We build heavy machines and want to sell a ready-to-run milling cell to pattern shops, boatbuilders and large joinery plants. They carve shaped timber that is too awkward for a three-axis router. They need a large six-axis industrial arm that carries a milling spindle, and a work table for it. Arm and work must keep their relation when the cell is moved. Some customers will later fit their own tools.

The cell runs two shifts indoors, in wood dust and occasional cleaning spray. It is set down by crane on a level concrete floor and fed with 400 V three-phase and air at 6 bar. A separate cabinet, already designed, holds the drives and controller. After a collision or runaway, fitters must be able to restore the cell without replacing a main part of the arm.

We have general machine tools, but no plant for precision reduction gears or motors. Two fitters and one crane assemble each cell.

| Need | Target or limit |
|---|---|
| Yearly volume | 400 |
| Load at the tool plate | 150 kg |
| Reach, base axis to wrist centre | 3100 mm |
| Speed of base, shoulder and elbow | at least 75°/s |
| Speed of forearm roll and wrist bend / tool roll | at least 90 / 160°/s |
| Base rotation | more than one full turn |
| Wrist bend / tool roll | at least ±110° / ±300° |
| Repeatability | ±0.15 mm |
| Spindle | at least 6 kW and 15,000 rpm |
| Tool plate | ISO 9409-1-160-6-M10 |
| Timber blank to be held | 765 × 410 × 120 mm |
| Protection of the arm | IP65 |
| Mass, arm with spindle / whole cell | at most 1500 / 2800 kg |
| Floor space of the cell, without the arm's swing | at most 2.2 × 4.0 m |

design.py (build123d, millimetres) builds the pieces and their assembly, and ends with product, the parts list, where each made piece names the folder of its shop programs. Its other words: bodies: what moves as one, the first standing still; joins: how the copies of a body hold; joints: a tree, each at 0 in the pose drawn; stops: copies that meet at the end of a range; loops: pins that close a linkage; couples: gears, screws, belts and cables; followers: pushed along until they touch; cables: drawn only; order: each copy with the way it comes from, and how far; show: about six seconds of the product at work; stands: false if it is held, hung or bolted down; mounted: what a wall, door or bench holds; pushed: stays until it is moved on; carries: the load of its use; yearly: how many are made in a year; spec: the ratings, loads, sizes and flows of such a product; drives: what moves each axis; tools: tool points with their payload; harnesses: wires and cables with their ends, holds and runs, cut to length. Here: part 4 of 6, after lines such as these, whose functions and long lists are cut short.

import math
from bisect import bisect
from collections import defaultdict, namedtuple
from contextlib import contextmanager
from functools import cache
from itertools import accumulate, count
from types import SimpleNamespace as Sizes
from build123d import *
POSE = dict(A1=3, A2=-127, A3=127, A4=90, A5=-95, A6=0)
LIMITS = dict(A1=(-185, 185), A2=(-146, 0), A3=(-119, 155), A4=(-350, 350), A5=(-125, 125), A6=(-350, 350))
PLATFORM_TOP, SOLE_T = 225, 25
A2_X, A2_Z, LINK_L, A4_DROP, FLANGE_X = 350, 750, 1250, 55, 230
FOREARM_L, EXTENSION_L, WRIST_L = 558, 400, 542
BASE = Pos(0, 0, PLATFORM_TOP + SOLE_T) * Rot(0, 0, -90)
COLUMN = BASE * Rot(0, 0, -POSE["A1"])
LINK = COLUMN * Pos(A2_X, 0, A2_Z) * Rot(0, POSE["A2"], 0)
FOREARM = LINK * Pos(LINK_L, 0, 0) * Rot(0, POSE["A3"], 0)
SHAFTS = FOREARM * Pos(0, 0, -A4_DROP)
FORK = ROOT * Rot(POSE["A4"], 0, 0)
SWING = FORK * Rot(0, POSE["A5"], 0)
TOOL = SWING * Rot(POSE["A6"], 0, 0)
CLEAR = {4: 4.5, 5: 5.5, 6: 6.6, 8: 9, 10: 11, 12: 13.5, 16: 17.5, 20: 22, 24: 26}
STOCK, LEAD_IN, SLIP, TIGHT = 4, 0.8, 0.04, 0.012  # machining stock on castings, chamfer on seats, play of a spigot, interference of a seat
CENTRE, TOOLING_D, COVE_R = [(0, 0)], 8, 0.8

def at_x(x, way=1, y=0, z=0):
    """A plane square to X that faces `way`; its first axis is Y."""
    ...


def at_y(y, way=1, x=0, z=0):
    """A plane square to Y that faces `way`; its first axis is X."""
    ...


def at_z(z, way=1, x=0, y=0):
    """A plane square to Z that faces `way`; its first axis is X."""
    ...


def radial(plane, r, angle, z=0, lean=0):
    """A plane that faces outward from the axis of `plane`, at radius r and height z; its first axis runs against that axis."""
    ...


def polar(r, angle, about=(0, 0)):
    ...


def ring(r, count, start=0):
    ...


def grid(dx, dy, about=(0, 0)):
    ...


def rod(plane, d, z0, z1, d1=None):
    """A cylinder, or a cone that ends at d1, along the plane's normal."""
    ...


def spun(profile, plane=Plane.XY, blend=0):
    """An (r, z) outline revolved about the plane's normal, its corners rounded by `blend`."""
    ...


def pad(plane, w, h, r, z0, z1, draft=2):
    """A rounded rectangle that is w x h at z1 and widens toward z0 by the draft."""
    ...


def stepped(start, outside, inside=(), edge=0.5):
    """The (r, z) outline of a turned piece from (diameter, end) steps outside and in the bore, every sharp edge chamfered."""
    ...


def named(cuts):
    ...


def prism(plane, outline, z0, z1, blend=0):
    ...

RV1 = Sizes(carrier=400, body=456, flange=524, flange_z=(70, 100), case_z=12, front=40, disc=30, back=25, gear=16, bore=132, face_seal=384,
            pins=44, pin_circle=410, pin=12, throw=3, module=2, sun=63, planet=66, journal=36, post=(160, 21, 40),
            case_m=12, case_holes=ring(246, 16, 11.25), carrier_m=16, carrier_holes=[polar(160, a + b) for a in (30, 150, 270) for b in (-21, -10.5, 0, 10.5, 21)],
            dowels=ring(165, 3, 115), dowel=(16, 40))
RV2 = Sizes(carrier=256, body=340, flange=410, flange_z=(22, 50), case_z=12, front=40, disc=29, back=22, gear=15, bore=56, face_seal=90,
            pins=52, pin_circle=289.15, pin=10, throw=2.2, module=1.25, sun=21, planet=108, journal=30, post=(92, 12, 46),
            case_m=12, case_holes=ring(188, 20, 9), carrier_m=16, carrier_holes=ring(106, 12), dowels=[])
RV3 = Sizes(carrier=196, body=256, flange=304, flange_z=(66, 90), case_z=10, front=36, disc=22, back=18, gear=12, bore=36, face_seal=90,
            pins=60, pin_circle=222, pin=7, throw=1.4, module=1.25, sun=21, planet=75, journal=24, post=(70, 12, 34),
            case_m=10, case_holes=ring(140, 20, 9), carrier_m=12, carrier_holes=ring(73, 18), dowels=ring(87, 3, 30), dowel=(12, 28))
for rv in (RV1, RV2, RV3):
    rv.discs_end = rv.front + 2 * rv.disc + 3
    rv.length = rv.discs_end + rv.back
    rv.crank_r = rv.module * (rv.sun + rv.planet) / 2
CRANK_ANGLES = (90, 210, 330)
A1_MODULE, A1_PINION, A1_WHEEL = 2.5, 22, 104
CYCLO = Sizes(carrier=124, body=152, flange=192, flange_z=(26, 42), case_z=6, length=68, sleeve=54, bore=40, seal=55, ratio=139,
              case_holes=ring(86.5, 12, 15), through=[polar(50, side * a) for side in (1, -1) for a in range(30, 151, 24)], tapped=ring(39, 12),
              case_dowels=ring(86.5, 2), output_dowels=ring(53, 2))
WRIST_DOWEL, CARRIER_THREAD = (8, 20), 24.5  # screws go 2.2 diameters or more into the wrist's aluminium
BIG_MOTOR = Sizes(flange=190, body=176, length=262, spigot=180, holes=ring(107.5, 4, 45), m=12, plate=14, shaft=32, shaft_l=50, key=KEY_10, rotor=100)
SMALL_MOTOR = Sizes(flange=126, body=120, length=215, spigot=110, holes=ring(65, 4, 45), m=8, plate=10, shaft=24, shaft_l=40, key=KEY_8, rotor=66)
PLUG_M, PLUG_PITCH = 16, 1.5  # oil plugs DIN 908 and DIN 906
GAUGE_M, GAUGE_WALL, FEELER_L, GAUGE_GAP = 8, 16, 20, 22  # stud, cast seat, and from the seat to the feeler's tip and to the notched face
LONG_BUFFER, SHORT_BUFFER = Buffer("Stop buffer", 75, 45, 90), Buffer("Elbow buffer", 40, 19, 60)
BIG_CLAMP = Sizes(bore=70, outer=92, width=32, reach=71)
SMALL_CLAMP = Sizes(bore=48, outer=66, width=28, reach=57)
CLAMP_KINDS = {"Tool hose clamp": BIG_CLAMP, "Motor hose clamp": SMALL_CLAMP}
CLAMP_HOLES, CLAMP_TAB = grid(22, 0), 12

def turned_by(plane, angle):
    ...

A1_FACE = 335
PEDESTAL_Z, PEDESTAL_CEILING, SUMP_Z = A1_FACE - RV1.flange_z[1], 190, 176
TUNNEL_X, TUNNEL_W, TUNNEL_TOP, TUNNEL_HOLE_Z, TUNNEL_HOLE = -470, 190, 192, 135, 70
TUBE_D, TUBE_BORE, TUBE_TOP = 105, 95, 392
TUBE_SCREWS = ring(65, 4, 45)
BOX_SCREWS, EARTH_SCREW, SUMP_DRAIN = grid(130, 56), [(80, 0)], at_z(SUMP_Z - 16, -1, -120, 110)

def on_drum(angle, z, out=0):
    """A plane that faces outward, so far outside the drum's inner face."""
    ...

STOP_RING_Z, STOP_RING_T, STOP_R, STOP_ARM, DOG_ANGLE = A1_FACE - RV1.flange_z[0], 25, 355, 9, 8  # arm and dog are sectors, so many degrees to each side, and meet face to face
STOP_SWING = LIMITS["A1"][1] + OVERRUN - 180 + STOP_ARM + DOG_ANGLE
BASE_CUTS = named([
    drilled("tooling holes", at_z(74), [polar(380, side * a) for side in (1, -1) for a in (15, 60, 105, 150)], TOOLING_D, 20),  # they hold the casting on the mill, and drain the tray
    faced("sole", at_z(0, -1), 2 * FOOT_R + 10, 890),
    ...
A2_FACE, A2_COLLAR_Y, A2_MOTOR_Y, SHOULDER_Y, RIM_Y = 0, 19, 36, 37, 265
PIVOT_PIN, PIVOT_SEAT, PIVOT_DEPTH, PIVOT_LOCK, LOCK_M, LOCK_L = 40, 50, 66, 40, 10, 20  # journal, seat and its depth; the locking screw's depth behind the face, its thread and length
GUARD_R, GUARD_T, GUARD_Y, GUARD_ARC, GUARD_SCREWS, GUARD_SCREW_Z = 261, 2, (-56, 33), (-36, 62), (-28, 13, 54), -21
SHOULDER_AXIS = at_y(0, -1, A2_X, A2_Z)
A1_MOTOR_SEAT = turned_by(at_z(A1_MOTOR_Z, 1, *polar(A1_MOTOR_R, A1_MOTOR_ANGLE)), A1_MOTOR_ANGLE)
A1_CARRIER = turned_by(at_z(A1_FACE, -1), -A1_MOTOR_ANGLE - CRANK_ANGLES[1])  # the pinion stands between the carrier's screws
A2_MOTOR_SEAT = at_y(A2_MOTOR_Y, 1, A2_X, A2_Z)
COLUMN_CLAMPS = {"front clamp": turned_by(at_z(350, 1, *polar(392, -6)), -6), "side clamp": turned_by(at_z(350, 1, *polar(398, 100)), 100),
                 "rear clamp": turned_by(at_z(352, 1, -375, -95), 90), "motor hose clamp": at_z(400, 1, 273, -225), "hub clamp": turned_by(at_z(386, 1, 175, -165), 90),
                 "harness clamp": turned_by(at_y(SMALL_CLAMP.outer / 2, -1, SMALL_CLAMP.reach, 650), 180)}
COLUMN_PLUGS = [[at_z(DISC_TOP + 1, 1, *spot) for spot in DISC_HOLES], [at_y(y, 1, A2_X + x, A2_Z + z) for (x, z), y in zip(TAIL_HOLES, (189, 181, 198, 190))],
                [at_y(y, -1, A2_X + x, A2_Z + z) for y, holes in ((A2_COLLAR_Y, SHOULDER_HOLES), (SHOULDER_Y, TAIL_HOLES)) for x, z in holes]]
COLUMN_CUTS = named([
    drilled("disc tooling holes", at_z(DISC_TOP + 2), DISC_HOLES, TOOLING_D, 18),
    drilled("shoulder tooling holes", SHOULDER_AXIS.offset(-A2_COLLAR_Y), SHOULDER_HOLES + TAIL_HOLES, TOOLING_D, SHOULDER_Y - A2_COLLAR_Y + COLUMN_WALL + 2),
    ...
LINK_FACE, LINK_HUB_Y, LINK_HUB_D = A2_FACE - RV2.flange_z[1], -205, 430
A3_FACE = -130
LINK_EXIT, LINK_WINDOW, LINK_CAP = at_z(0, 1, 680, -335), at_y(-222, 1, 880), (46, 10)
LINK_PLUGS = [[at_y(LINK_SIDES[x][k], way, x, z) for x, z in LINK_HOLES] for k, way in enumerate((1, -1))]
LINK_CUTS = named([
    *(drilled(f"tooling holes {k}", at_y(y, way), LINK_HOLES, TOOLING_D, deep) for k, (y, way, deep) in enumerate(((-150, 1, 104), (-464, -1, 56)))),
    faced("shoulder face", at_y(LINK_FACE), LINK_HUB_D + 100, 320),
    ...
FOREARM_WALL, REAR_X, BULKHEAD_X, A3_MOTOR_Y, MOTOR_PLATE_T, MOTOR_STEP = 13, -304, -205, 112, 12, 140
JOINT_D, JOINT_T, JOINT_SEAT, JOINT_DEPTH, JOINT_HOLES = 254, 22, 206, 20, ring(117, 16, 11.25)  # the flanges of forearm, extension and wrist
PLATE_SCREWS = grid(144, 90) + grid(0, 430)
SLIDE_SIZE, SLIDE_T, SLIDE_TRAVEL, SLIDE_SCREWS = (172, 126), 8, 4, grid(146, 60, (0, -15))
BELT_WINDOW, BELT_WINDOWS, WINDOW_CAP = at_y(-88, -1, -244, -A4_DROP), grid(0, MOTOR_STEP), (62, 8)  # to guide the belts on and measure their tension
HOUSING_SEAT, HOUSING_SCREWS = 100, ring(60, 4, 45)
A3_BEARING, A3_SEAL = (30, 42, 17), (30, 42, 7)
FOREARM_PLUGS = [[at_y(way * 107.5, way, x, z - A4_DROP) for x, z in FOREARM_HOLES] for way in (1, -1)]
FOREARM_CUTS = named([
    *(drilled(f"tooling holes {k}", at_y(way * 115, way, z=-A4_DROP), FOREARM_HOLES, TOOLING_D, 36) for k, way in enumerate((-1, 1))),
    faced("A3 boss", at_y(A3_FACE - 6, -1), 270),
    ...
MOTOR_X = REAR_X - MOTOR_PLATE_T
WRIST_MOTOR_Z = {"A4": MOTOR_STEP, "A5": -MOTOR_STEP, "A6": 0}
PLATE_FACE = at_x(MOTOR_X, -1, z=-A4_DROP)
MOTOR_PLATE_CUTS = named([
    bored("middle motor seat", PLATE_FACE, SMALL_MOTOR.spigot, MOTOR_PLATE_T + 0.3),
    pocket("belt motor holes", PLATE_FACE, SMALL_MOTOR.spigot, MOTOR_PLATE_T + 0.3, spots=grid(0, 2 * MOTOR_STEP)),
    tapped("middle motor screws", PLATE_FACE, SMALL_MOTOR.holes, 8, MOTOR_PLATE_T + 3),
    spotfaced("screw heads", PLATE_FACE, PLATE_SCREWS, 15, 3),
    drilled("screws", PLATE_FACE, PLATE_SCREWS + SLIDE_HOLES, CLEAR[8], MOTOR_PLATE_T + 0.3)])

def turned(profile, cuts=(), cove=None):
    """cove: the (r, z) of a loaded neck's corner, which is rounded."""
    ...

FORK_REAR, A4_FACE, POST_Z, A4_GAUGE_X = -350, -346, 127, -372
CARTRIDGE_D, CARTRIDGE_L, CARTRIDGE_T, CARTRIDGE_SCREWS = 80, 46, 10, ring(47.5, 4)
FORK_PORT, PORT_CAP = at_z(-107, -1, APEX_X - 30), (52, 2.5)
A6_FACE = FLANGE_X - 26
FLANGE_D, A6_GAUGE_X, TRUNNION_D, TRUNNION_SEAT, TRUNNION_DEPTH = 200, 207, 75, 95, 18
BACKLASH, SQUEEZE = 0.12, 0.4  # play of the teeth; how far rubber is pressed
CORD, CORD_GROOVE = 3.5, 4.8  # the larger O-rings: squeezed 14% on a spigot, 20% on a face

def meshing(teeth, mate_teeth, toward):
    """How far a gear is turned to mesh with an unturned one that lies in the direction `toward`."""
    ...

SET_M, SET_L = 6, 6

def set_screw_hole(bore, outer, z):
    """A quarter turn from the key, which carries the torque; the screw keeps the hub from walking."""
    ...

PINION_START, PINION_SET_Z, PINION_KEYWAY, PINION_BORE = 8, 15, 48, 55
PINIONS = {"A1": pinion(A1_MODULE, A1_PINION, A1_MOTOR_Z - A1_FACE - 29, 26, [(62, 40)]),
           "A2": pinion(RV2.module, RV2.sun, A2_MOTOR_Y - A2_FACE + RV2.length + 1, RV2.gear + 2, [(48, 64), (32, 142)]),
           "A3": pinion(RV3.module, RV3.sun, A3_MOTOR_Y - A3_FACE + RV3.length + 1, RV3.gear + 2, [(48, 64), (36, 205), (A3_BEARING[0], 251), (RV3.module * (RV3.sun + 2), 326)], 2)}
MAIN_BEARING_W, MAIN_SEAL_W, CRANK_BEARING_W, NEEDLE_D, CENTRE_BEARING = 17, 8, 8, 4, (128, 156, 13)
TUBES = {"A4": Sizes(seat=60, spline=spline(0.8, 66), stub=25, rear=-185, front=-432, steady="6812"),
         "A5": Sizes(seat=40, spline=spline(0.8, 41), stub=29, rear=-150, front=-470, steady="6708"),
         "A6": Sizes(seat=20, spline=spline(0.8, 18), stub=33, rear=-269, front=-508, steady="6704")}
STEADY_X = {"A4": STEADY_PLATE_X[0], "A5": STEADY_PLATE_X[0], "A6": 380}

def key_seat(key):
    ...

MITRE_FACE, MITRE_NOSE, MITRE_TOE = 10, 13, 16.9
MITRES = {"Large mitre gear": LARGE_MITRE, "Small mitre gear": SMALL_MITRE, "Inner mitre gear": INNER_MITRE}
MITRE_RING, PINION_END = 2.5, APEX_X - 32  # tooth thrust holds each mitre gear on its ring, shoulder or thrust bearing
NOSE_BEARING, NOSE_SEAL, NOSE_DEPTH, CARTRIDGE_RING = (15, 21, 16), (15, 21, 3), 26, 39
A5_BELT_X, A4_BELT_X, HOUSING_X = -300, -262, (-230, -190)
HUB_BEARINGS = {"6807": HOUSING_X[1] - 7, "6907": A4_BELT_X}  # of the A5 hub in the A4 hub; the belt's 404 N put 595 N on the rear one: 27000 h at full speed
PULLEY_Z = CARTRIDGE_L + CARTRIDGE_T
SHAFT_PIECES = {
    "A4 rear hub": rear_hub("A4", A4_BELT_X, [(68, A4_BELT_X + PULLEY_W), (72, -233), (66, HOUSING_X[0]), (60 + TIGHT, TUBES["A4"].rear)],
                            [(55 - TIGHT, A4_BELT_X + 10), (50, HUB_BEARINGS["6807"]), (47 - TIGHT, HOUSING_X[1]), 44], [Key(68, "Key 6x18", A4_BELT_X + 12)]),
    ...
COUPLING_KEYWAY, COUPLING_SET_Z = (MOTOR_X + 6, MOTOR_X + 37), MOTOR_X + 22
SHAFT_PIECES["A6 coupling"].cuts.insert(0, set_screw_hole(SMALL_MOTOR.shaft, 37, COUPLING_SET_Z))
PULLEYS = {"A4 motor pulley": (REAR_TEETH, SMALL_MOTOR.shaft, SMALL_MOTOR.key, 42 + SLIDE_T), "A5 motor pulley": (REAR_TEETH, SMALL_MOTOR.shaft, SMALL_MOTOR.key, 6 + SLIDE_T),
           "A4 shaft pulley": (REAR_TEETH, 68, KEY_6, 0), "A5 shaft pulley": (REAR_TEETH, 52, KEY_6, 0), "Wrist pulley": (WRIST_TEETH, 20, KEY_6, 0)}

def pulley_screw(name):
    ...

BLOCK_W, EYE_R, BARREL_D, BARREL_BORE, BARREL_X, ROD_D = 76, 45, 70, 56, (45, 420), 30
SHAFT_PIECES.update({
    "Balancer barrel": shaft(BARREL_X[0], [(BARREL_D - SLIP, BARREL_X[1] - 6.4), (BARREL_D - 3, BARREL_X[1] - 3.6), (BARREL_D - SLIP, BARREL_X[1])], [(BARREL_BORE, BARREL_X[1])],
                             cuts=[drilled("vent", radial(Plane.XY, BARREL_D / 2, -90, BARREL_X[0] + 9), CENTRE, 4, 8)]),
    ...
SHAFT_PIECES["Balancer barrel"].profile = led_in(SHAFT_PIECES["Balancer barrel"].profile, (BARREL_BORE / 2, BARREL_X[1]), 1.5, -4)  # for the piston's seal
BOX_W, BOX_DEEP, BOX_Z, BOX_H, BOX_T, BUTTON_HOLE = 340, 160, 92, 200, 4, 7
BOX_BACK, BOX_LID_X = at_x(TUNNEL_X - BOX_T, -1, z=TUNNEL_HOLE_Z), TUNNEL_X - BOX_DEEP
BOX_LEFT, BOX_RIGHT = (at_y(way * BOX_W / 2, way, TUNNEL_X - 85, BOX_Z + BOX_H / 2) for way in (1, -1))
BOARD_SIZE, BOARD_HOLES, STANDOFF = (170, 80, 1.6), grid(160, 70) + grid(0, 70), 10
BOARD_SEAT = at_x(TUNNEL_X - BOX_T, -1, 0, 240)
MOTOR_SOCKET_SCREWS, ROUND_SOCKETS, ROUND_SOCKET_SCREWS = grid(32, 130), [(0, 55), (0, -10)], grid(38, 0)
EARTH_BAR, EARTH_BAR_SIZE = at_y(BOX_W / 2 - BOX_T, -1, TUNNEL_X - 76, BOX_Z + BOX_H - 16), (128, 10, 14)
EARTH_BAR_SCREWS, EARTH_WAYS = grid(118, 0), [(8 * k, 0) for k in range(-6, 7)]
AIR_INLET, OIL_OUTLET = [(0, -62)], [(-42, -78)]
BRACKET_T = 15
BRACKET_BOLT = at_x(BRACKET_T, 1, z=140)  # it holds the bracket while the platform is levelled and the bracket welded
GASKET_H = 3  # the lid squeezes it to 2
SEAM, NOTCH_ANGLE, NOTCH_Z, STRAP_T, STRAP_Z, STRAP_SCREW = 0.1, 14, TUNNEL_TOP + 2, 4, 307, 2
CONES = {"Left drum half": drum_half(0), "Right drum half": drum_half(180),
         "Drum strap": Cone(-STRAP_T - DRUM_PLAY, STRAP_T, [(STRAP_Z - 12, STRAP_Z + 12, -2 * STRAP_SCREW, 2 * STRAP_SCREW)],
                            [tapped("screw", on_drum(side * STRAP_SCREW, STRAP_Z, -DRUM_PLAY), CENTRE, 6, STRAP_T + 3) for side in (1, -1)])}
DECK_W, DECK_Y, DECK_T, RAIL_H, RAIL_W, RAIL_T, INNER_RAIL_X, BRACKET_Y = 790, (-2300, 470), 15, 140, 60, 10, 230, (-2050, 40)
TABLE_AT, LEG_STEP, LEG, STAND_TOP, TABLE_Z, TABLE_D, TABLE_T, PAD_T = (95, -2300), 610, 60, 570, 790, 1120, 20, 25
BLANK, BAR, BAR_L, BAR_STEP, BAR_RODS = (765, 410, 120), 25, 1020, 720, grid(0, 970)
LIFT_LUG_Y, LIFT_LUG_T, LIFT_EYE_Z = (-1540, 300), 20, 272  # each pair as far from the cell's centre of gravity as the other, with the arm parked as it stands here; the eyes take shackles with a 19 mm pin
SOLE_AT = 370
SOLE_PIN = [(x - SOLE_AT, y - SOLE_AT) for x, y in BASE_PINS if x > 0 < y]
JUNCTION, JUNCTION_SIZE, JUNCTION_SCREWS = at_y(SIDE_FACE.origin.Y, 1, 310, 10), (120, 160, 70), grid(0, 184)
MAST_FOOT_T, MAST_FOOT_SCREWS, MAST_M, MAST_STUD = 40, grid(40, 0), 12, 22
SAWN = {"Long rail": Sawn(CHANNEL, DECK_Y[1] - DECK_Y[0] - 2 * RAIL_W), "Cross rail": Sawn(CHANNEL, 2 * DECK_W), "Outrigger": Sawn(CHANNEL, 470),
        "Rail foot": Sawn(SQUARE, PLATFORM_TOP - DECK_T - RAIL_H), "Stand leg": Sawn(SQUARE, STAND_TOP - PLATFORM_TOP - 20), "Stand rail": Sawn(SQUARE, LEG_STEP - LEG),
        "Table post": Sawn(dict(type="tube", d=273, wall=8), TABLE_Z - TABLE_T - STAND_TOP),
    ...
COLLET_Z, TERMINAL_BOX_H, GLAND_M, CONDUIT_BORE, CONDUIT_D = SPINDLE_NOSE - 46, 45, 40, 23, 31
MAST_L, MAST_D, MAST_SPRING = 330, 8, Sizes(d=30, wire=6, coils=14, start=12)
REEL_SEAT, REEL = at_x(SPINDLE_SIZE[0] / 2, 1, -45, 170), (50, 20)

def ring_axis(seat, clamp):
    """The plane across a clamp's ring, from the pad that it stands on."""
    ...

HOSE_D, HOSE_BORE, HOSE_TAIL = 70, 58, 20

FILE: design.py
def make_hose_clamp(c):
    with BuildPart() as clamp:
        with BuildSketch(Plane.XZ):
            with Locations((-24, 0)):
                Rectangle(c.reach + 24, CLAMP_TAB, align=(Align.MIN, Align.MIN))
            with Locations((c.reach, c.outer / 2)):
                Circle(c.outer / 2 - 0.5)
                with Locations((c.outer / 2, 0)):
                    RectangleRounded(16, 22, 3)  # its latch
                Circle(c.bore / 2, mode=Mode.SUBTRACT)
        extrude(amount=c.width / 2, both=True)
        add([rod(at_z(0, 1, *spot), CLEAR[8], 0, CLAMP_TAB) for spot in CLAMP_HOLES], mode=Mode.SUBTRACT)
    return clamp.part


ELBOW_CONDUIT, ELBOW_CONDUIT_D, LINK_CONDUIT_D, INSERT_SOCKET = 29, 39, 69, 36  # thick-walled robot conduits
CLAMP_INSERTS = {"Large clamp insert": "link upper clamp", "Small clamp insert": "forearm tool hose clamp"}


def make_clamp_insert(c):
    """A slit rubber sleeve, kept by its collars, through which the clamp squeezes the thinner conduit over the elbow."""
    half, socket = c.width / 2, c is BIG_CLAMP
    bore = [(ELBOW_CONDUIT_D - SQUEEZE, half + 3)] + [(LINK_CONDUIT_D - SQUEEZE, half + INSERT_SOCKET)] * socket
    return turned(stepped(-half - 3, [(c.bore + 5, -half), (c.bore + SQUEEZE, half), (c.bore + 10, bore[-1][1])], bore))


def make_cable_entry():
    """A split rubber grommet in the box's back, which grips the harness."""
    return turned(stepped(-14, [(TUNNEL_HOLE + 2 * SQUEEZE, 0), (TUNNEL_HOLE + 10, 5)], [(SMALL_CLAMP.bore, 5)]))


def make_cable_star():
    """It keeps cable and air line in the middle of the hose."""
    return turned(stepped(-6, [(HOSE_BORE + SQUEEZE, 6)], [(20, 6)], 1.5))


def make_hose_reducer():
    """In the hose's end; it grips the thinner conduit that goes on to the spindle."""
    return turned(stepped(-16, [(HOSE_BORE + SQUEEZE, 0), (HOSE_D, 4)], [(CONDUIT_D, 4)], 1.5))


def make_conduit_gland():
    with BuildPart() as gland:
        add([spun(stepped(-12, [(GLAND_M, 0), (CONDUIT_D + 12, 26)])), hexagon(55, 0, 8)])
        add([rod(Plane.XY, 30, -12, 8), rod(Plane.XY, CONDUIT_D, 8, 26)], mode=Mode.SUBTRACT)
    return gland.part


def make_conduit_mast():
    """Its eye leads the reel's cord. The spring's coils are drawn as rings"""
    s = MAST_SPRING
    top = s.start + s.coils * s.wire
    with BuildPart() as mast:
        add([spun(stepped(-MAST_STUD, [(MAST_M, 1), (s.d - s.wire + 2, top + 6)])), hexagon(s.d, 0, s.start - 1)])
        add([rod(Plane.XY, s.d - s.wire, top + 6, top + 26, MAST_D + 1), rod(Plane.XY, MAST_D, top + 26, MAST_L - 8, MAST_D / 2)])
        with Locations(*((0, 0, s.start + (k + 0.5) * s.wire) for k in range(s.coils))):
            Torus((s.d - s.wire) / 2, s.wire / 2 - 0.05)
        with Locations(at_x(0, z=MAST_L)):
            Torus(8, 2.2)
    return mast.part


def make_spring_reel():
    """Its drum and spring are left undrawn"""
    d, t = REEL
    return turned(stepped(-8, [(6, 0), (16, 4), (d, t + 4), (20, t + 7)], edge=1))


JUNCTION_PORTS = {"power": (22, 26), "air": (-22, 16)}


def make_junction_box():
    w, h, t = JUNCTION_SIZE
    with BuildPart() as box:
        add([pad(Plane.XY, w, h, 10, 0, t, 0), pad(Plane.XY, 30, h + 44, 8, 0, 5, 0), pad(Plane.XY, w + 4, h + 4, 12, t - 14, t - 10, 0)])
        add([rod(at_y(0, 1, x, t / 2), d, -h / 2 - 16, h / 2 + 16) for x, d in JUNCTION_PORTS.values()])
        add([rod(at_z(0, 1, *spot), CLEAR[6], 0, 5) for spot in JUNCTION_SCREWS], mode=Mode.SUBTRACT)
    return box.part


def make_motor_socket():
    with BuildPart() as socket:
        add([pad(Plane.XY, 44, 142, 5, 0, 4, 0), pad(Plane.XY, 43, 118, 4, 4, 28, 0), pad(Plane.XY, 34, 110, 4, -16, 0, 0)])
        add([pad(Plane.XY, 35, 110, 3, 12, 28, 0), *(rod(at_z(0, 1, *spot), CLEAR[4], 0, 4) for spot in MOTOR_SOCKET_SCREWS)], mode=Mode.SUBTRACT)
    return socket.part


def make_round_socket():
    with BuildPart() as socket:
        add([pad(Plane.XY, 50, 30, 8, 0, 4, 0), rod(Plane.XY, 23, -14, 24)])
        add([rod(Plane.XY, 19, 10, 24), *(rod(at_z(0, 1, *spot), CLEAR[4], 0, 4) for spot in ROUND_SOCKET_SCREWS)], mode=Mode.SUBTRACT)
    return socket.part


def make_earth_bar():
    """Each way takes one wire under a screw of its own."""
    length, w, h = EARTH_BAR_SIZE
    with BuildPart() as bar:
        Box(length, w, h, align=(Align.CENTER, Align.CENTER, Align.MIN))
        add([rod(at_y(w / 2, 1, x, h / 2), 6, 0, 4) for x, _ in EARTH_WAYS])
        with Locations(at_z(h)):
            with Locations(*EARTH_WAYS):
                Hole(2.75, h - 3)
            with Locations(*EARTH_BAR_SCREWS):
                Hole(CLEAR[4] / 2)
    return bar.part


def make_resolver_board():
    with BuildPart() as board:
        with BuildSketch():
            Rectangle(*BOARD_SIZE[:2])
            with Locations(*BOARD_HOLES):
                Circle(2.15, mode=Mode.SUBTRACT)
        extrude(amount=BOARD_SIZE[2])
    return board.part


# ---------------------------------------------------------------- standard parts
def hexagon(across_flats, z0, z1):
    return prism(Plane.XY, ring(across_flats / math.sqrt(3), 6), z0, z1)


def socket_screw(profile, key, top):
    with BuildPart() as screw:
        add(spun(profile))
        add(hexagon(key, top - 0.55 * key, top), mode=Mode.SUBTRACT)
    return screw.part


def make_cap_screw(m, length):
    head, key = {4: (7, 3), 5: (8.5, 4), 6: (10, 5), 8: (13, 6), 10: (16, 8), 12: (18, 10), 16: (24, 14)}[m]
    return socket_screw(stepped(-length, [(m, 0), (head, m)]), key, m)


def make_button_screw():
    return socket_screw([(0, -10), (2.4, -10), (3, -9.4), (3, 0), (5.25, 0), (5.25, 0.5), (4.2, 2.1), (2.5, 3.3), (0, 3.3)], 4, 3.3)


def make_hex_bolt(m, length):
    with BuildPart() as bolt:
        add([hexagon(1.5 * m, 0, 0.625 * m), spun(stepped(-length, [(m, 1)]))])
    return bolt.part


def make_nut(m):
    with BuildPart() as nut:
        add(hexagon(m + 6, 0, {10: 8.4, 12: 10.8}[m]))
        Hole(m / 2)
    return nut.part


PINS = {"Locating pin": (20, 60), "Flange pin": (10, 20), "Column dowel": RV1.dowel, "Carrier dowel": RV3.dowel, "Wrist dowel": WRIST_DOWEL}
STUDS = {"Tie rod": (10, 455), "Clamp rod": (12, 300)}  # grade 8.8
WASHERS = {"Washer M12": (13, 24, 3), "Washer M24": (25, 44, 4), "Support ring": (30, 42, MITRE_RING)}
O_RINGS = {"Piston rod O-ring": (ROD_D - 3, 2), "Cartridge O-ring": (CARTRIDGE_D - 3, 2), "Fork O-ring": (62, 2), "Barrel seal": (BARREL_D - 3, 2), "Cable tube O-ring": (TUBE_D - 3, 2),
           **{f"O-ring {d}": (d, CORD) for rv in (RV1, RV2, RV3) for d in (rv.body - 6, rv.face_seal)}}


def make_pin(d, length):
    return turned(stepped(0, [(d, length)], edge=d / 10))


def make_diamond_pin():
    """Relieved toward the round pin, so that it only clocks the base."""
    d, length = PINS["Locating pin"]
    with BuildPart() as pin:
        add(make_pin(d + 2 * TIGHT, length))
        with Locations((0, 0, SOLE_T)), Locations(*(Rot(0, 0, a) * Pos(0.8 * d, 0) for a in (30, 150, 210, 330))):
            Box(d, 2 * d, length, align=(Align.CENTER, Align.CENTER, Align.MIN), mode=Mode.SUBTRACT)
    return pin.part


def make_stud(m, length):
    return turned(stepped(-length, [(m, 0)]))


def make_washer(bore, outer, t):
    return turned(stepped(0, [(outer, t)], [(bore, t)], 0))


def make_standoff():
    with BuildPart() as standoff:
        add([hexagon(7, 0, STANDOFF), rod(Plane.XY, 4, -6, 0)])
        add(rod(Plane.XY, 4, 1, STANDOFF), mode=Mode.SUBTRACT)
    return standoff.part


def make_oil_plug():
    return socket_screw(stepped(-12, [(PLUG_M, 0), (21, 3)]), 8, 3)


def make_taper_plug():
    return socket_screw(stepped(-10, [(PLUG_M, 0)]), 8, 0)


def make_lock_screw():
    return socket_screw(stepped(-LOCK_L, [(7, -15), (LOCK_M, 0)]), 5, 0)


def make_cap(d, depth):
    """A rubber-covered cup that is pressed into a bore, flush with z = 0."""
    return turned(stepped(-depth, [(d + 1, 0)], [(d - 5, -2), (0, 0)]))


def make_port_cap():
    """Its stem is pushed into the oil plug's socket, and keeps milling dust out; it is low, so that the spindle's lead slides over it."""
    d, height = PORT_CAP
    return turned([(0, -4), (3.7, -4), (4.2, -3), (4.2, 0), (d / 2, 0), (d / 2, 0.8), (d / 2 - 8, height), (0, height)])


def make_tube_bush():
    """It rounds the cable tube's mouth for the harness."""
    r = TUBE_BORE / 2
    with BuildPart() as bush:
        add(spun([(r - 6, -14), (r + 0.1, -14), (r + 0.1, 0), (r + 5, 0), (r + 5, 6), (r - 6, 6)]))
        fillet(bush.edges().filter_by(GeomType.CIRCLE).group_by(SortBy.RADIUS)[0], 5)
    return bush.part


def make_gauge_cartridge():
    with BuildPart() as cartridge:
        add([spun(stepped(-10, [(GAUGE_M, 0), (16, 14), (20, 24)])), hexagon(19, 0, 7)])
        add(spun([(0, -FEELER_L), (0.3, -FEELER_L), (2, 2 - FEELER_L), (2, 0), (0, 0)]))  # the feeler, drawn back by its spring
    return cartridge.part


def make_drain_coupling():
    return turned(stepped(-16, [(12, 0), (19, 6), (15, 22)]))


def make_air_inlet():
    return turned(stepped(-16, [(12, 0), (19, 6), (15, 22)], [(6, 22)]))


def make_set_screw():
    return socket_screw(stepped(-SET_L, [(SET_M, 0)]), 3, 0)


def make_buffer(b):
    """A tube that folds between a foot with a stud and a steel head."""
    return turned(stepped(-b.stud, [(b.m, 0), (b.d, 4), (b.d - 2, b.length - b.head), (b.d, b.length)]))


# ---------------------------------------------------------------- where each copy goes, what it moves with, and in which order
PLACES, BODIES, JOINS, JOINTS, COUPLES, ORDER = defaultdict(list), defaultdict(list, base=[]), [], [], [], []
BENCH = [ORDER]
UP = Plane.XY


def on(frame, plane=Plane.XY):
    """A link's plane in the product's frame."""
    return Plane(frame * plane.location)


def at(plane, *point):
    return Plane(plane.location * Pos(*point))


def flipped(plane):
    return Plane(plane.location * Rot(180, 0, 0))

def xyz(vector):
    return [round(v, 5) for v in vector]


def fit(piece, moves_with, plane):
    PLACES[piece].append(plane.location)
    BODIES[moves_with].append(copy := f"{piece}-{len(PLACES[piece])}")
    return copy


def put(copies, plane=UP, travel=60, **words):
    """One step: the copies come in against the plane's normal, or along it if the travel is negative."""
    way = words or {"from": xyz(plane.z_dir * math.copysign(1, travel)), "travel": abs(travel)}
    BENCH[-1].append({"put": [copies] if isinstance(copies, str) else list(copies), **(way if BENCH[-1] else {})})
    return copies


def mount(piece, moves_with, plane, travel=60, join=None, to=(), **words):
    copy = put(fit(piece, moves_with, plane), plane, travel, **words)
    JOINS.extend([copy, other, join] for other in ([to] if isinstance(to, str) else to))
    return copy


def screws(piece, moves_with, plane, spots=CENTRE):
    return put([fit(piece, moves_with, at(plane, *spot)) for spot in spots], plane, int(piece.rpartition("x")[2]) + 5)


@contextmanager
def group(name, plane=UP, travel=60, **words):
    """What is built on a bench first, then brought in as one."""
    BENCH.append([])
    yield
    steps = BENCH.pop()
    BENCH[-1].append({"group": name, "steps": steps})
    put("@" + name, plane, travel, **words)


def hinge(name, carrier, plane, moves=None, **words):
    JOINTS.append({"name": name, "type": "hinge", "on": carrier, "moves": moves or name, "at": xyz(plane.origin), "axis": xyz(plane.z_dir), **words})


def couple(follows, drive, between, **words):
    COUPLES.append({"follows": follows, "drive": drive, "between": between, **words})


SEALS = {"A1 pinion seal": (62, 80, 8), "A2 pinion seal": (48, 65, 8), "A3 pinion seal": A3_SEAL, "Cable tube seal": (TUBE_D, 130, 12),
         "A5 pinion seal": (30, CYCLO.seal, 7), "A6 pinion seal": NOSE_SEAL, "Cross shaft seal": (30, 47, 7), "Trunnion seal": (TRUNNION_D, TRUNNION_SEAT, 7), "A6 input seal": (45, 75, 8)}
# Cap screws are grade 10.9, and 12.9 in the reducers' rings; on the arm they go in with thread-locker, which also seals them.
SCREWS = [(4, 10), (4, 20), (5, 16), (5, 20), (6, 12), (6, 16), (8, 16), (8, 18), (8, 20), (8, 25), (8, 35), (8, 40), (8, 55), (8, 90), (10, 25), (10, 40), (10, 45), (10, 80), (12, 30), (12, 35), (12, 50), (12, 70), (16, 40), (16, 150)]


def body_of(copy):
    return next(name for name, copies in BODIES.items() if copy in copies)


def bearing(size, plane, travel, housing, journal):
    """housing and journal: (copy, body) on which the outer and the inner ring are pressed."""
    rings = [fit(f"Bearing {size} {side} ring", moves_with, plane) for side, (_, moves_with) in (("outer", housing), ("inner", journal))]
    JOINS.extend([copy, seat, "press"] for copy, (seat, _) in zip(rings, (housing, journal)))
    put(rings, plane, travel)


def fit_key(piece, k, copy, plane, **words):
    key = SHAFT_PIECES[piece].keys[k]
    mount(key.piece, body_of(copy), on(plane.location, key_seat(key).plane), 12, **words)


def fit_mitre(piece, spindle, apex, travel=-50, **words):
    """A keyed gear is pressed on; a splined one is kept by a circlip."""
    g = MITRES[piece]
    wheel = mount(piece, body_of(spindle), apex, travel, "press", spindle if g.key else (), **words)
    if not g.key:
        mount(g.clip.piece, body_of(spindle), apex.offset(MITRE_TOE - g.clip.width + 0.05), travel, "snap", spindle, **words)
    return wheel


def set_screw(moves_with, hub, bore, z):
    mount("Set screw", moves_with, on(hub.location, set_screw_hole(bore, bore + 2 * SET_L, z).plane), 45)


def fit_pulley(name, spindle, plane, travel=60):
    pulley = mount(name, body_of(spindle), plane, travel, "press", spindle)
    set_screw(body_of(spindle), plane, PULLEYS[name][1], pulley_screw(name).plane.origin.Z)
    return pulley


MOTORS, MOTOR_PLANES = {}, {}


def motor(axis, size, moves_with, rotor_body, seat, phase):
    """A servo motor on the seat, which faces the way of its shaft; phase is its rotor's plane."""
    parts = [fit(f"{size} motor {part}", *((rotor_body, phase) if part == "rotor" else (moves_with, seat))) for part in ("case", "rotor", "stator", "brake", "resolver")]
    MOTORS[axis], MOTOR_PLANES[axis] = put(parts)[:2], seat


def main_motor(axis, moves_with, seat, mate, mate_teeth):
    """The motor comes in with its pinion, which is turned to mesh with the first copy of the piece `mate`."""
    name, teeth, wheel = axis + " motor", PINIONS[axis].teeth, Plane(PLACES[mate][0])
    toward = -wheel.to_local_coords(seat.origin)
    phase = turned_by(Plane(seat.origin, wheel.x_dir, wheel.z_dir), meshing(teeth, mate_teeth, math.degrees(math.atan2(toward.Y, toward.X))))
    with group(name, seat, -PINIONS[axis].end - 260):
        motor(axis, "Main", moves_with, name, seat, phase)
        gear = mount(axis + " pinion", name, phase, 60, "press", MOTORS[axis][1])
        set_screw(name, phase, BIG_MOTOR.shaft, PINION_SET_Z)
    screws("Screw M12x35", moves_with, flipped(seat).offset(BIG_MOTOR.plate), BIG_MOTOR.holes)
    hinge(name, moves_with, seat)
    couple(name, body_of(mate + "-1"), [gear, mate + "-1"], ratio=-mate_teeth / teeth)


def main_reducer(axis, rv, plane, case_plane, carrier_body, case_body, sign, travel):
    """Fits the unit with its carrier on `plane`; sign is the way in which its case turns about the carrier as the axis goes forward."""
    name, phase = axis + " reducer ", rv.pins * plane.x_dir.get_signed_angle(case_plane.x_dir, plane.z_dir)
    case, carrier = fit(name + "case", case_body, case_plane), fit(name + "carrier", carrier_body, plane)
    parts = [case, carrier, fit(name + "seal", case_body, plane.offset(rv.case_z))]
    parts += [fit(f"{name}bearing {side} ring", moves_with, plane.offset(z)) for z in (rv.front - MAIN_BEARING_W, rv.discs_end) for side, moves_with in (("outer", case_body), ("inner", carrier_body))]
    for k, a in enumerate(CRANK_ANGLES, 1):
        parts.append(fit(name + "crankshaft", f"{axis} crank {k}", turned_by(at(plane, *polar(rv.crank_r, a)), phase)))
        parts += [fit(name + "crank bearing", carrier_body, at(plane, *polar(rv.crank_r, a), z)) for z in (rv.front - CRANK_BEARING_W, rv.discs_end)]
        hinge(f"{axis} crank {k}", carrier_body, at(plane, *polar(rv.crank_r, a), rv.front))
    for k, (way, z) in enumerate(((1, rv.front + 1), (-1, rv.discs_end - 1)), 1):
        centre = polar(way * rv.throw, phase)
        disc = on(plane.location * Pos(*centre, z) * Rot(0, 90 - 90 * way, 0))
        parts += [fit(name + "needle bearing", f"{axis} disc {k}", at(plane, *polar(rv.crank_r, a, centre), min(z, z + way * rv.disc))) for a in CRANK_ANGLES]
        parts.append(fit(name + "cycloid disc", f"{axis} disc {k}", disc))
        hinge(f"{axis} disc {k}", f"{axis} crank 1", at(plane, *polar(rv.crank_r, CRANK_ANGLES[0], centre), z), range=sorted(-sign * rv.pins * (limit - POSE[axis]) for limit in LIMITS[axis]))
        couple(f"{axis} disc {k}", axis, [parts[-1], case if rv is RV2 else carrier], ratio=-sign * rv.pins, unit=True)
    for k in (1, 2, 3):
        couple(f"{axis} crank {k}", f"{axis} disc 1", [f"{name}crankshaft-{k}", name + "cycloid disc-1"], ratio=-1, unit=True)
    if rv is RV1:
        parts += [fit(name + "centre bearing", carrier_body, plane.offset(z)) for z in (0, rv.length - CENTRE_BEARING[2])]
        parts.append(fit(name + "centre gear", "A1 centre gear", turned_by(plane, -phase * rv.planet / rv.sun)))
        hinge("A1 centre gear", carrier_body, plane)
        couple("A1 centre gear", "A1 crank 1", [parts[-1], name + "crankshaft-1"], ratio=-rv.planet / rv.sun, unit=True)
    with group(axis + " reducer", plane, travel):
        put(parts)
        mount(f"O-ring {rv.body - 6}", case_body, plane.offset(rv.flange_z[1] + 3 + CORD_GROOVE / 2), 100)
        mount(f"O-ring {rv.face_seal}", carrier_body, plane.offset(0.4 * CORD), -40)


def wrist_reducer(axis, face, fixed, moved, case_body, output_body, input_body):
    """face: the output's face in the frames `fixed` and `moved` of the two links; gives the input."""
    parts = [fit("Wrist reducer " + part, moves_with, on(frame, face)) for part, moves_with, frame in (("case", case_body, fixed), ("output", output_body, moved), ("input", input_body, fixed))]
    couple(input_body, axis, [parts[2], parts[1]], ratio=-CYCLO.ratio, unit=True)
    put(parts)
    seats = [(parts[0], on(fixed, face).offset(CYCLO.flange_z[axis != "A5"]), CYCLO.case_dowels, -30 if axis == "A5" else 30), (parts[1], on(moved, face), CYCLO.output_dowels, -30)]
    for part, seat, spots, travel in seats[:1] if axis == "A6" else seats:  # wherever the unit meets aluminium
        for spot in spots:
            mount("Wrist dowel", body_of(part), at(seat, *spot, -WRIST_DOWEL[1] / 2), travel, "press", part)
    return parts[2]


def fittings(cuts, frame, moves_with, buffer=LONG_BUFFER):
    """Plugs, zeroing cartridges and buffers, wherever a piece is tapped for one."""
    for name, cut in cuts.items():
        seat = on(frame, cut.plane)
        if cut.kind != "tap":
            continue
        if name.startswith("buffer "):
            mount(buffer.piece, moves_with, seat, 20)
        elif name.endswith("gauge"):
            mount("Zeroing cartridge", moves_with, seat, 25)
        elif "oil" in name or "plug" in name:
            mount("Taper plug" if name == "taper plug" else "Oil plug", moves_with, seat, 20)


def plug_holes(casting, frame, sides):
    for planes in sides:
        plugs = put([fit("Hole plug", body_of(casting), on(frame, plane)) for plane in planes], on(frame, planes[0]), 12)
        JOINS.extend([plug, casting, "press"] for plug in plugs)


def gauge_holder(piece, moves_with, seat, screw):
    cuts = named(SAWN[piece].cuts)
    holes = cuts["screws"]
    top = seat.offset(holes.depth - 1)
    frame = top.location * holes.plane.location.inverse()
    put(fit(piece, moves_with, on(frame)), on(frame, cuts["gauge"].plane))
    screws(screw, moves_with, top, holes.spots)
    fittings(cuts, frame, moves_with)


CLAMPS = {}


def hose_clamp(name, moves_with, seat, kind="Tool hose clamp", screw="Screw M8x25"):
    CLAMPS[name] = mount(kind, moves_with, seat, 20), ring_axis(seat, CLAMP_KINDS[kind])
    screws(screw, moves_with, seat.offset(CLAMP_TAB), CLAMP_HOLES)


LUGS = {}


def earth_screw(moves_with, seat, screw="Screw M6x12"):
    """The wire leaves its lug along the seat's first axis."""
    LUGS[moves_with] = {"on": screws(screw, moves_with, seat)[0], "by": "ring M6", "at": xyz(seat.origin), "out": xyz(seat.x_dir), "row": xyz(seat.z_dir)}


def weld(piece, plane, to, way=UP, travel=150):
    copy = put(fit(piece, "base", plane), way, travel)
    JOINS.extend([copy, other, "weld"] for other in to)  # MIG fillet welds
    return copy


# Buffers end A1, A2, A3 and A5 just past their ranges; the controller alone limits A4 and A6.
for name, carrier, moves, frame, plane in (("A1", "base", "column", COLUMN, at_z(A1_FACE, -1)), ("A2", "column", "link arm", LINK, at_y(LINK_FACE)), ("A3", "link arm", "forearm", FOREARM, at_y(A3_FACE)),
                                           ("A4", "forearm", "fork", FORK, at_x(A4_FACE)), ("A5", "fork", "swing housing", SWING, at_y(0)), ("A6", "swing housing", "flange", TOOL, at_x(A6_FACE))):
    hinge(name, carrier, on(frame, plane), moves, range=[limit - POSE[name] for limit in LIMITS[name]])


def fit_platform():
    z = PLATFORM_TOP - DECK_T - RAIL_H / 2
    front = weld("Cross rail", Plane((-DECK_W, DECK_Y[0] + RAIL_W, z), (0, 0, 1), (1, 0, 0)), [])
    rails = [weld("Long rail", Plane((side * x, DECK_Y[side < 0] + side * RAIL_W, z), (0, 0, 1), (0, side, 0)), [front]) for side in (1, -1) for x in (DECK_W - RAIL_W, INNER_RAIL_X - RAIL_W)]
    weld("Cross rail", Plane((DECK_W, DECK_Y[1] - RAIL_W, z), (0, 0, 1), (-1, 0, 0)), rails)
    for side, rail in ((0, rails[0]), (180, rails[2])):
        for y in BRACKET_Y:
            edge = at(turned_by(at_z(0, 1, 0, y), side), DECK_W, 0)
            bolt = on(edge.location, BRACKET_BOLT)
            weld("Bracket pad", bolt.offset(-BRACKET_T), [rail], bolt)
            weld("Floor bracket", edge, [rail], travel=250)
            screws("Bolt M20x40", "base", bolt)
    for x, y in grid(2 * INNER_RAIL_X - RAIL_W, 2 * SOLE_AT):  # they take the arm's weight off the brackets
        weld("Rail foot", at_z(0, 1, x, y), [rails[1 if x > 0 else 3]], travel=-60)
    pads = []
    for x, y in grid(LEG_STEP, 0, TABLE_AT):
        outrigger = weld("Outrigger", Plane((x, DECK_Y[0] + RAIL_W - RAIL_T, PLATFORM_TOP - PAD_T), (-1, 0, 0), (0, -1, 0)), [front], at_y(0, -1))
        pads.append(weld("Outrigger pad", at_z(PLATFORM_TOP - PAD_T, 1, x, y - LEG_STEP / 2), [outrigger]))
    decks = [weld("Deck plate", on(Pos(0, 0, PLATFORM_TOP - DECK_T / 2) * Rot(0, turn, 0)), under) for turn, under in ((180, rails[2:]), (0, rails[:2]))]
    for side, rail, deck in ((0, rails[0], decks[1]), (180, rails[2], decks[0])):
        for y in LIFT_LUG_Y:
            edge = at(turned_by(at_z(0, 1, 0, y), side), DECK_W, 0)
            weld("Lifting lug", edge, [rail, deck], on(edge.location, at_x(0)))
    for k in range(4):
        seat = at(turned_by(at_z(PLATFORM_TOP), 90 * k), SOLE_AT, SOLE_AT)
        sole = weld("Sole plate", seat, [decks[seat.origin.X > 0]])
        if k % 2:
            mount("Locating pin" if k == 1 else "Diamond pin", "base", turned_by(at(seat, *SOLE_PIN[0], 1), 45), 60, "press", sole)
    return pads, decks


def fit_table(pads, decks):
    centre, top = at_z(0, 1, *TABLE_AT), STAND_TOP - 10
    sides, legs = [turned_by(centre, 90 * k) for k in range(4)], []
    for side in sides:
        corner = at(side, -LEG_STEP / 2, -LEG_STEP / 2, PLATFORM_TOP)
        foot = weld("Stand foot", at_z(PLATFORM_TOP, 1, corner.origin.X, corner.origin.Y), [(decks if corner.origin.Y > TABLE_AT[1] else pads)[corner.origin.X > 0]])
        legs.append(weld("Stand leg", corner.offset(10), [foot]))
    for k, side in enumerate(sides):
        ends = [legs[k], legs[(k + 1) % 4]]
        _, upper = (weld("Stand rail", on(side.location, at_x((LEG - LEG_STEP) / 2, 1, -LEG_STEP / 2, z)), ends, on(side.location, at_y(0, -1))) for z in (PLATFORM_TOP + 75, top - LEG / 2))
        for leg, turn in zip(ends, (0, 180)):
            weld("Stand gusset", at(turned_by(at(side, 0, -LEG_STEP / 2 - 18, top - LEG), turn), (LEG - LEG_STEP) / 2, 0), [leg, upper], on(side.location, at_y(0, -1)))
    post = weld("Table post", centre.offset(STAND_TOP), [weld("Stand top", centre.offset(top), legs)])
    weld("Table top", centre.offset(TABLE_Z - TABLE_T), [post])


def fit_work():
    blank = mount("Wooden blank", "base", at_z(TABLE_Z, 1, *TABLE_AT), 60, "rests", "Table top-1")  # blank and bars are clamped down by the rods' nuts
    low, high = TABLE_Z - TABLE_T - BAR, TABLE_Z + BLANK[2] + BAR
    for x, y in grid(BAR_STEP, 0, TABLE_AT):
        spots = [at_z(0, 1, x + u, y + v) for u, v in BAR_RODS]
        JOINS.append([put(fit("Clamp bar", "base", at_y(y + BAR_L / 2, -1, x, high - BAR / 2))), blank, "rests"])
        put([fit("Clamp rod", "base", spot.offset(high + 25)) for spot in spots], travel=320)
        put([fit("Nut M12", "base", spot.offset(high)) for spot in spots])
        put(fit("Clamp bar", "base", at_y(y + BAR_L / 2, -1, x, low + BAR / 2)), path=[[0, 0, -110], [math.copysign(300, x), 0, 0]])
        put([fit("Nut M12", "base", flipped(spot.offset(low))) for spot in spots], travel=-110)


def fit_base_and_column():
    a1 = on(COLUMN, A1_CARRIER)
    with group("base and column", travel=150):
        column = mount("Column", "column", on(COLUMN))
        plug_holes(column, COLUMN, COLUMN_PLUGS)
        mount("Cable tube seal", "column", on(COLUMN, COLUMN_CUTS["tube seal seat"].plane.offset(-12)), 80, "press", column)
        mount("Stop ring", "trailing stop", on(BASE, at_z(STOP_RING_Z)), -80)
        hinge("trailing stop", "base", on(BASE, at_z(STOP_RING_Z)), range=[-STOP_SWING, STOP_SWING])
        for spot in RV1.dowels:
            mount("Column dowel", "column", at(a1, *spot, -RV1.dowel[1] / 2), 30, "press", column)
        main_reducer("A1", RV1, a1, on(BASE, at_z(A1_FACE, -1)), "column", "base", -1, 80)
        screws("Screw M16x150", "column", a1.offset(RV1.length), RV1.carrier_holes)
        with group("base with buffers", travel=-200):
            mount("Base", "base", on(BASE))
            fittings(BASE_CUTS, BASE, "base")
            mount("Drain coupling", "base", on(BASE, SUMP_DRAIN))
        screws("Screw M12x70", "base", on(BASE, BASE_CUTS["case screw seats"].plane), RV1.case_holes)
        with group("cable tube", travel=-420):
            tube = mount("Cable tube", "base", on(BASE))
            mount("Cable tube O-ring", "base", on(BASE, at_z(SUMP_Z - 10)), 240)
        screws("Screw M6x16", "base", on(BASE, SHAFT_PIECES["Cable tube"].cuts[0].plane), TUBE_SCREWS)
        for mouth in (at_z(SUMP_Z - 26, -1), at_z(TUBE_TOP)):
            mount("Tube bush", "base", on(BASE, mouth), 30, "press", tube)
    fittings(COLUMN_CUTS, COLUMN, "column")
    seat = on(COLUMN, flipped(turned_by(A1_MOTOR_SEAT, 90)))
    mount("A1 pinion seal", "column", seat.offset(17), -60, "press", column)
    main_motor("A1", "column", seat, "A1 reducer centre gear", A1_WHEEL)
    for name, plane in COLUMN_CLAMPS.items():
        hose_clamp("column " + name, "column", on(COLUMN, plane), "Motor hose clamp" if name in ("motor hose clamp", "hub clamp", "harness clamp") else "Tool hose clamp")


def fit_drum():
    for name, side in (("Left drum half", 1), ("Right drum half", -1)):
        seats = [on(BASE, cut.plane) for cut in CONES[name].cuts]
        with group(name.lower(), on(BASE, at_y(0, side)), 500):
            mount(name, "base", on(BASE))
            for angle in (180, 0) if side > 0 else ():
                put(fit("Drum strap", "base", on(BASE * Rot(0, 0, angle))), on(BASE, on_drum(angle, STRAP_Z)), -30)
                screws("Button screw M6x10", "base", seats.pop())
        for seat in seats:
            screws("Button screw M6x10", "base", seat)


def fit_connector_box():
    back, board, left, right = (on(BASE, plane) for plane in (BOX_BACK, BOARD_SEAT, BOX_LEFT, BOX_RIGHT))
    box = put(fit("Connector box", "base", on(BASE)), back, 200)
    screws("Screw M8x16", "base", back, BOX_SCREWS)
    for z in (BOX_Z - GASKET_H, BOX_Z + BOX_H):
        JOINS.append([put(fit("Box gasket", "base", on(BASE, at_z(z))), back, 200), box, "glue"])
    mount("Cable entry", "base", back, 200, "press", box)
    put([fit("Standoff", "base", at(board, *spot)) for spot in BOARD_HOLES], board)
    mount("Resolver board", "base", board.offset(STANDOFF), 200)
    screws("Screw M4x10", "base", board.offset(STANDOFF + BOARD_SIZE[2]), BOARD_HOLES)
    mount("Earth bar", "base", on(BASE, EARTH_BAR))
    for spot in EARTH_BAR_SCREWS:
        mount("Screw M4x20", "base", on(BASE, at(EARTH_BAR, *spot, EARTH_BAR_SIZE[2])), path=[xyz(right.z_dir * 60), [0, 0, 60]])
    mount("Motor socket", "base", left)
    screws("Screw M4x10", "base", left.offset(4), MOTOR_SOCKET_SCREWS)
    for spot in ROUND_SOCKETS:
        mount("Round socket", "base", at(right, *spot))
        screws("Screw M4x10", "base", at(right, *spot, 4), ROUND_SOCKET_SCREWS)
    mount("Drain coupling", "base", at(right, *OIL_OUTLET[0]))
    earth_screw("base", turned_by(at(back, *EARTH_SCREW[0]), -90), "Screw M6x16")
    mount("Air inlet", "base", at(right, *AIR_INLET[0]))


def fit_link_arm():
    a2, a3 = on(COLUMN, SHOULDER_AXIS), on(FOREARM, at_y(A3_FACE, -1))
    mount("A2 pinion seal", "column", a2.offset(-8), 40, "press", "Column-1")
    with group("link arm", a2, 500):
        link = mount("Link arm", "link arm", on(LINK))
        plug_holes(link, LINK, LINK_PLUGS)
        mount("Link cap", "link arm", on(LINK, LINK_WINDOW), 20, "press", link)
        fittings(LINK_CUTS, LINK, "link arm")
        for axis, rv, plane, case, carrier_body, sign, screw in (("A2", RV2, a2, at_y(A2_FACE, -1), "column", -1, "Screw M12x50"), ("A3", RV3, a3, at_y(A3_FACE, -1, LINK_L), "forearm", 1, "Screw M10x45")):
            main_reducer(axis, rv, plane, on(LINK, case), carrier_body, "link arm", sign, -150)
            screws(screw, "link arm", flipped(on(LINK, case).offset(rv.flange_z[0])), rv.case_holes)
        for spot in RV3.dowels:
            mount("Carrier dowel", "forearm", at(a3, *spot, -RV3.dowel[1] / 2), -30, "press", "A3 reducer carrier-1")
    screws("Screw M16x40", "column", on(COLUMN, A2_MOTOR_SEAT.offset(-COLUMN_CUTS["A2 screw seats"].depth)), RV2.carrier_holes)
    main_motor("A2", "column", turned_by(a2.offset(-A2_MOTOR_Y), 90), "A2 reducer crankshaft", RV2.planet)
    put(fit("Shoulder guard", "column", turned_by(a2, GUARD_ARC[0])), radial(a2, 0, sum(GUARD_ARC) / 2))
    for a in GUARD_SCREWS:
        screws("Button screw M6x10", "column", radial(a2, GUARD_R + GUARD_T, a, GUARD_SCREW_Z))


def flange_screws(plane):
    """They come in from the side, between two flanges."""
    for spot in JOINT_HOLES:
        mount("Screw M10x40", "forearm", at(plane, *spot), path=[xyz(plane.z_dir * 45), xyz(at(plane, *spot).origin - plane.origin)])


def fit_forearm():
    a3, axis = on(FOREARM, at_y(A3_FACE, -1)), on(SHAFTS, at_x(0))
    with group("forearm", a3, -300):
        forearm = mount("Forearm", "forearm", on(FOREARM))
        plug_holes(forearm, FOREARM, FOREARM_PLUGS)
        mount("A3 pinion seal", "forearm", a3.offset(-26), 60, "press", forearm)
        mount("A3 needle bearing", "forearm", a3.offset(-18), 60, "press", forearm)  # the pinion's hardened journal slides in
        fittings(FOREARM_CUTS, FOREARM, "forearm", SHORT_BUFFER)
    seats = on(FOREARM, FOREARM_CUTS["carrier screw seats"].plane)
    put([fit("Washer M12", "forearm", at(seats, *spot)) for spot in RV3.carrier_holes], seats)
    screws("Screw M12x50", "forearm", seats.offset(WASHERS["Washer M12"][2]), RV3.carrier_holes)
    main_motor("A3", "forearm", turned_by(a3.offset(A3_FACE - A3_MOTOR_Y), 90), "A3 reducer crankshaft", RV3.planet)
    with group("shaft hubs", axis, -250):
        plate = mount("Shaft bearing plate", "forearm", axis)
        for z, travel in ((HOUSING_X[0], -30), (HOUSING_X[1] - 10, 30)):
            bearing("6812", axis.offset(z), travel, (plate, "forearm"), ("A4 rear hub-1", "A4 shaft"))
        for name, x in (("A4", A4_BELT_X), ("A5", A5_BELT_X)):
            hub = mount(name + " rear hub", name + " shaft", axis, -200)
            fit_key(name + " rear hub", 0, hub, axis)
            fit_pulley(name + " shaft pulley", hub, axis.offset(x), -60)
            if name == "A4":
                for size, z in HUB_BEARINGS.items():
                    bearing(size, axis.offset(z), -90, (hub, "A4 shaft"), ("A5 rear hub-1", "A5 shaft"))
    screws("Screw M8x25", "forearm", on(axis.location, SHAFT_PIECES["Shaft bearing plate"].cuts[0].plane), HOUSING_SCREWS)
    belt_x = {"A4": A4_BELT_X, "A5": A5_BELT_X}
    belts = {name: mount("Motor belt", "forearm", turned_by(axis.offset(x), math.copysign(90, WRIST_MOTOR_Z[name])), in_place="threaded") for name, x in belt_x.items()}  # hung slack on the shafts' pulleys
    put(fit("Motor plate", "forearm", on(FOREARM)), axis, -60)
    screws("Screw M8x25", "forearm", on(FOREARM, PLATE_FACE.offset(-MOTOR_PLATE_CUTS["screw heads"].depth)), PLATE_SCREWS)
    for name, x in belt_x.items():
        z, rotor_body = WRIST_MOTOR_Z[name], name + " motor"
        seat = turned_by(at(axis, 0, z, MOTOR_X - SLIDE_T), -90)
        slide = turned_by(seat, math.copysign(90, z))
        with group(rotor_body, path=[xyz(slide.y_dir * -SLIDE_TRAVEL), xyz(seat.z_dir * -150)]):
            motor(name, "Wrist", "forearm", rotor_body, seat, seat)
            pulley = fit_pulley(name + " motor pulley", MOTORS[name][1], seat.offset(x - MOTOR_X + SLIDE_T))
            mount("Motor slide", "forearm", slide, 120)
            screws("Screw M8x18", "forearm", flipped(seat).offset(SMALL_MOTOR.plate), SMALL_MOTOR.holes)
        screws("Screw M8x35", "forearm", flipped(slide), [(y, -z) for y, z in SLIDE_SCREWS])
        hinge(rotor_body, "forearm", seat)
        couple(rotor_body, name + " shaft", [pulley, name + " shaft pulley-1"], belt=belts[name])
    for spot in BELT_WINDOWS:
        mount("Window cap", "forearm", at(on(FOREARM, BELT_WINDOW), *spot), 20, "press", forearm)
    seat = turned_by(axis.offset(MOTOR_X), -90)
    with group("A6 motor", seat, -150):
        motor("A6", "Wrist", "forearm", "A6 shaft", seat, axis.offset(MOTOR_X))
        mount("A6 coupling", "A6 shaft", axis, 60, "press", MOTORS["A6"][1])
        set_screw("A6 shaft", axis, SMALL_MOTOR.shaft, COUPLING_SET_Z)
    screws("Screw M8x20", "forearm", flipped(seat).offset(SMALL_MOTOR.plate), SMALL_MOTOR.holes)
    for name, around in (("A6", "A5"), ("A5", "A4"), ("A4", None)):
        steady = axis.offset(STEADY_X[name])
        with group(name + " drive shaft", axis, 1300):
            tube = mount(name + " drive shaft", name + " shaft", axis)
            bearing(TUBES[name].steady, steady, 700, (name + " steady ring-1", around + " shaft") if around else ("Steady plate-1", "forearm"), (tube, name + " shaft"))
            if around:
                mount(name + " steady ring", around + " shaft", steady, 700, "press", around + " drive shaft-1")
    mount("Steady plate", "forearm", axis, 550)
    mount("Arm extension", "forearm", axis.offset(FOREARM_L), 550)
    flange_screws(axis.offset(FOREARM_L + JOINT_T))
    hinge("A4 shaft", "forearm", axis.offset(HOUSING_X[0]))

def cross_shaft(piece, name, gear, apex, mate, seat, housing="Bearing cartridge", reckoned_from="fork"):
    """A cartridge with its seals, shaft, mitre gear and pulley, on the cheek's face `seat`; gives the gear and the pulley."""
    mesh = sum(a.x_dir.get_signed_angle(b.z_dir, a.z_dir) for a, b in ((apex, mate), (mate, apex)))
    apex, cartridge_at = turned_by(apex, mesh - 180 / MITRES[gear].teeth), seat.offset(-CARTRIDGE_L)
    plane = Plane(cartridge_at.origin, apex.x_dir, apex.z_dir)
    with group(name, seat, 150):
        holder = mount(housing, "fork", cartridge_at)
        mount("Cartridge O-ring", "fork", cartridge_at.offset(CARTRIDGE_RING), -60)
        spindle = fit(piece, name, plane)
        bearing("6005", plane.offset(8), -40, (holder, "fork"), (spindle, name))
        mount("Cross shaft seal", "fork", flipped(plane.offset(7)), 30, "press", holder)
        put(spindle, plane, -100)
        bearing("6004", plane.offset(PULLEY_Z - 12), 50, (holder, "fork"), (spindle, name))
        if MITRES[gear].key:
            fit_key(piece, 0, spindle, plane)
        wheel = fit_mitre(gear, spindle, apex)
    screws("Screw M6x16", "fork", seat.offset(CARTRIDGE_T - 6), CARTRIDGE_SCREWS)
    fit_key(piece, -1, spindle, plane)
    hinge(name, reckoned_from, plane)
    return wheel, fit_pulley("Wrist pulley", spindle, plane.offset(PULLEY_Z))
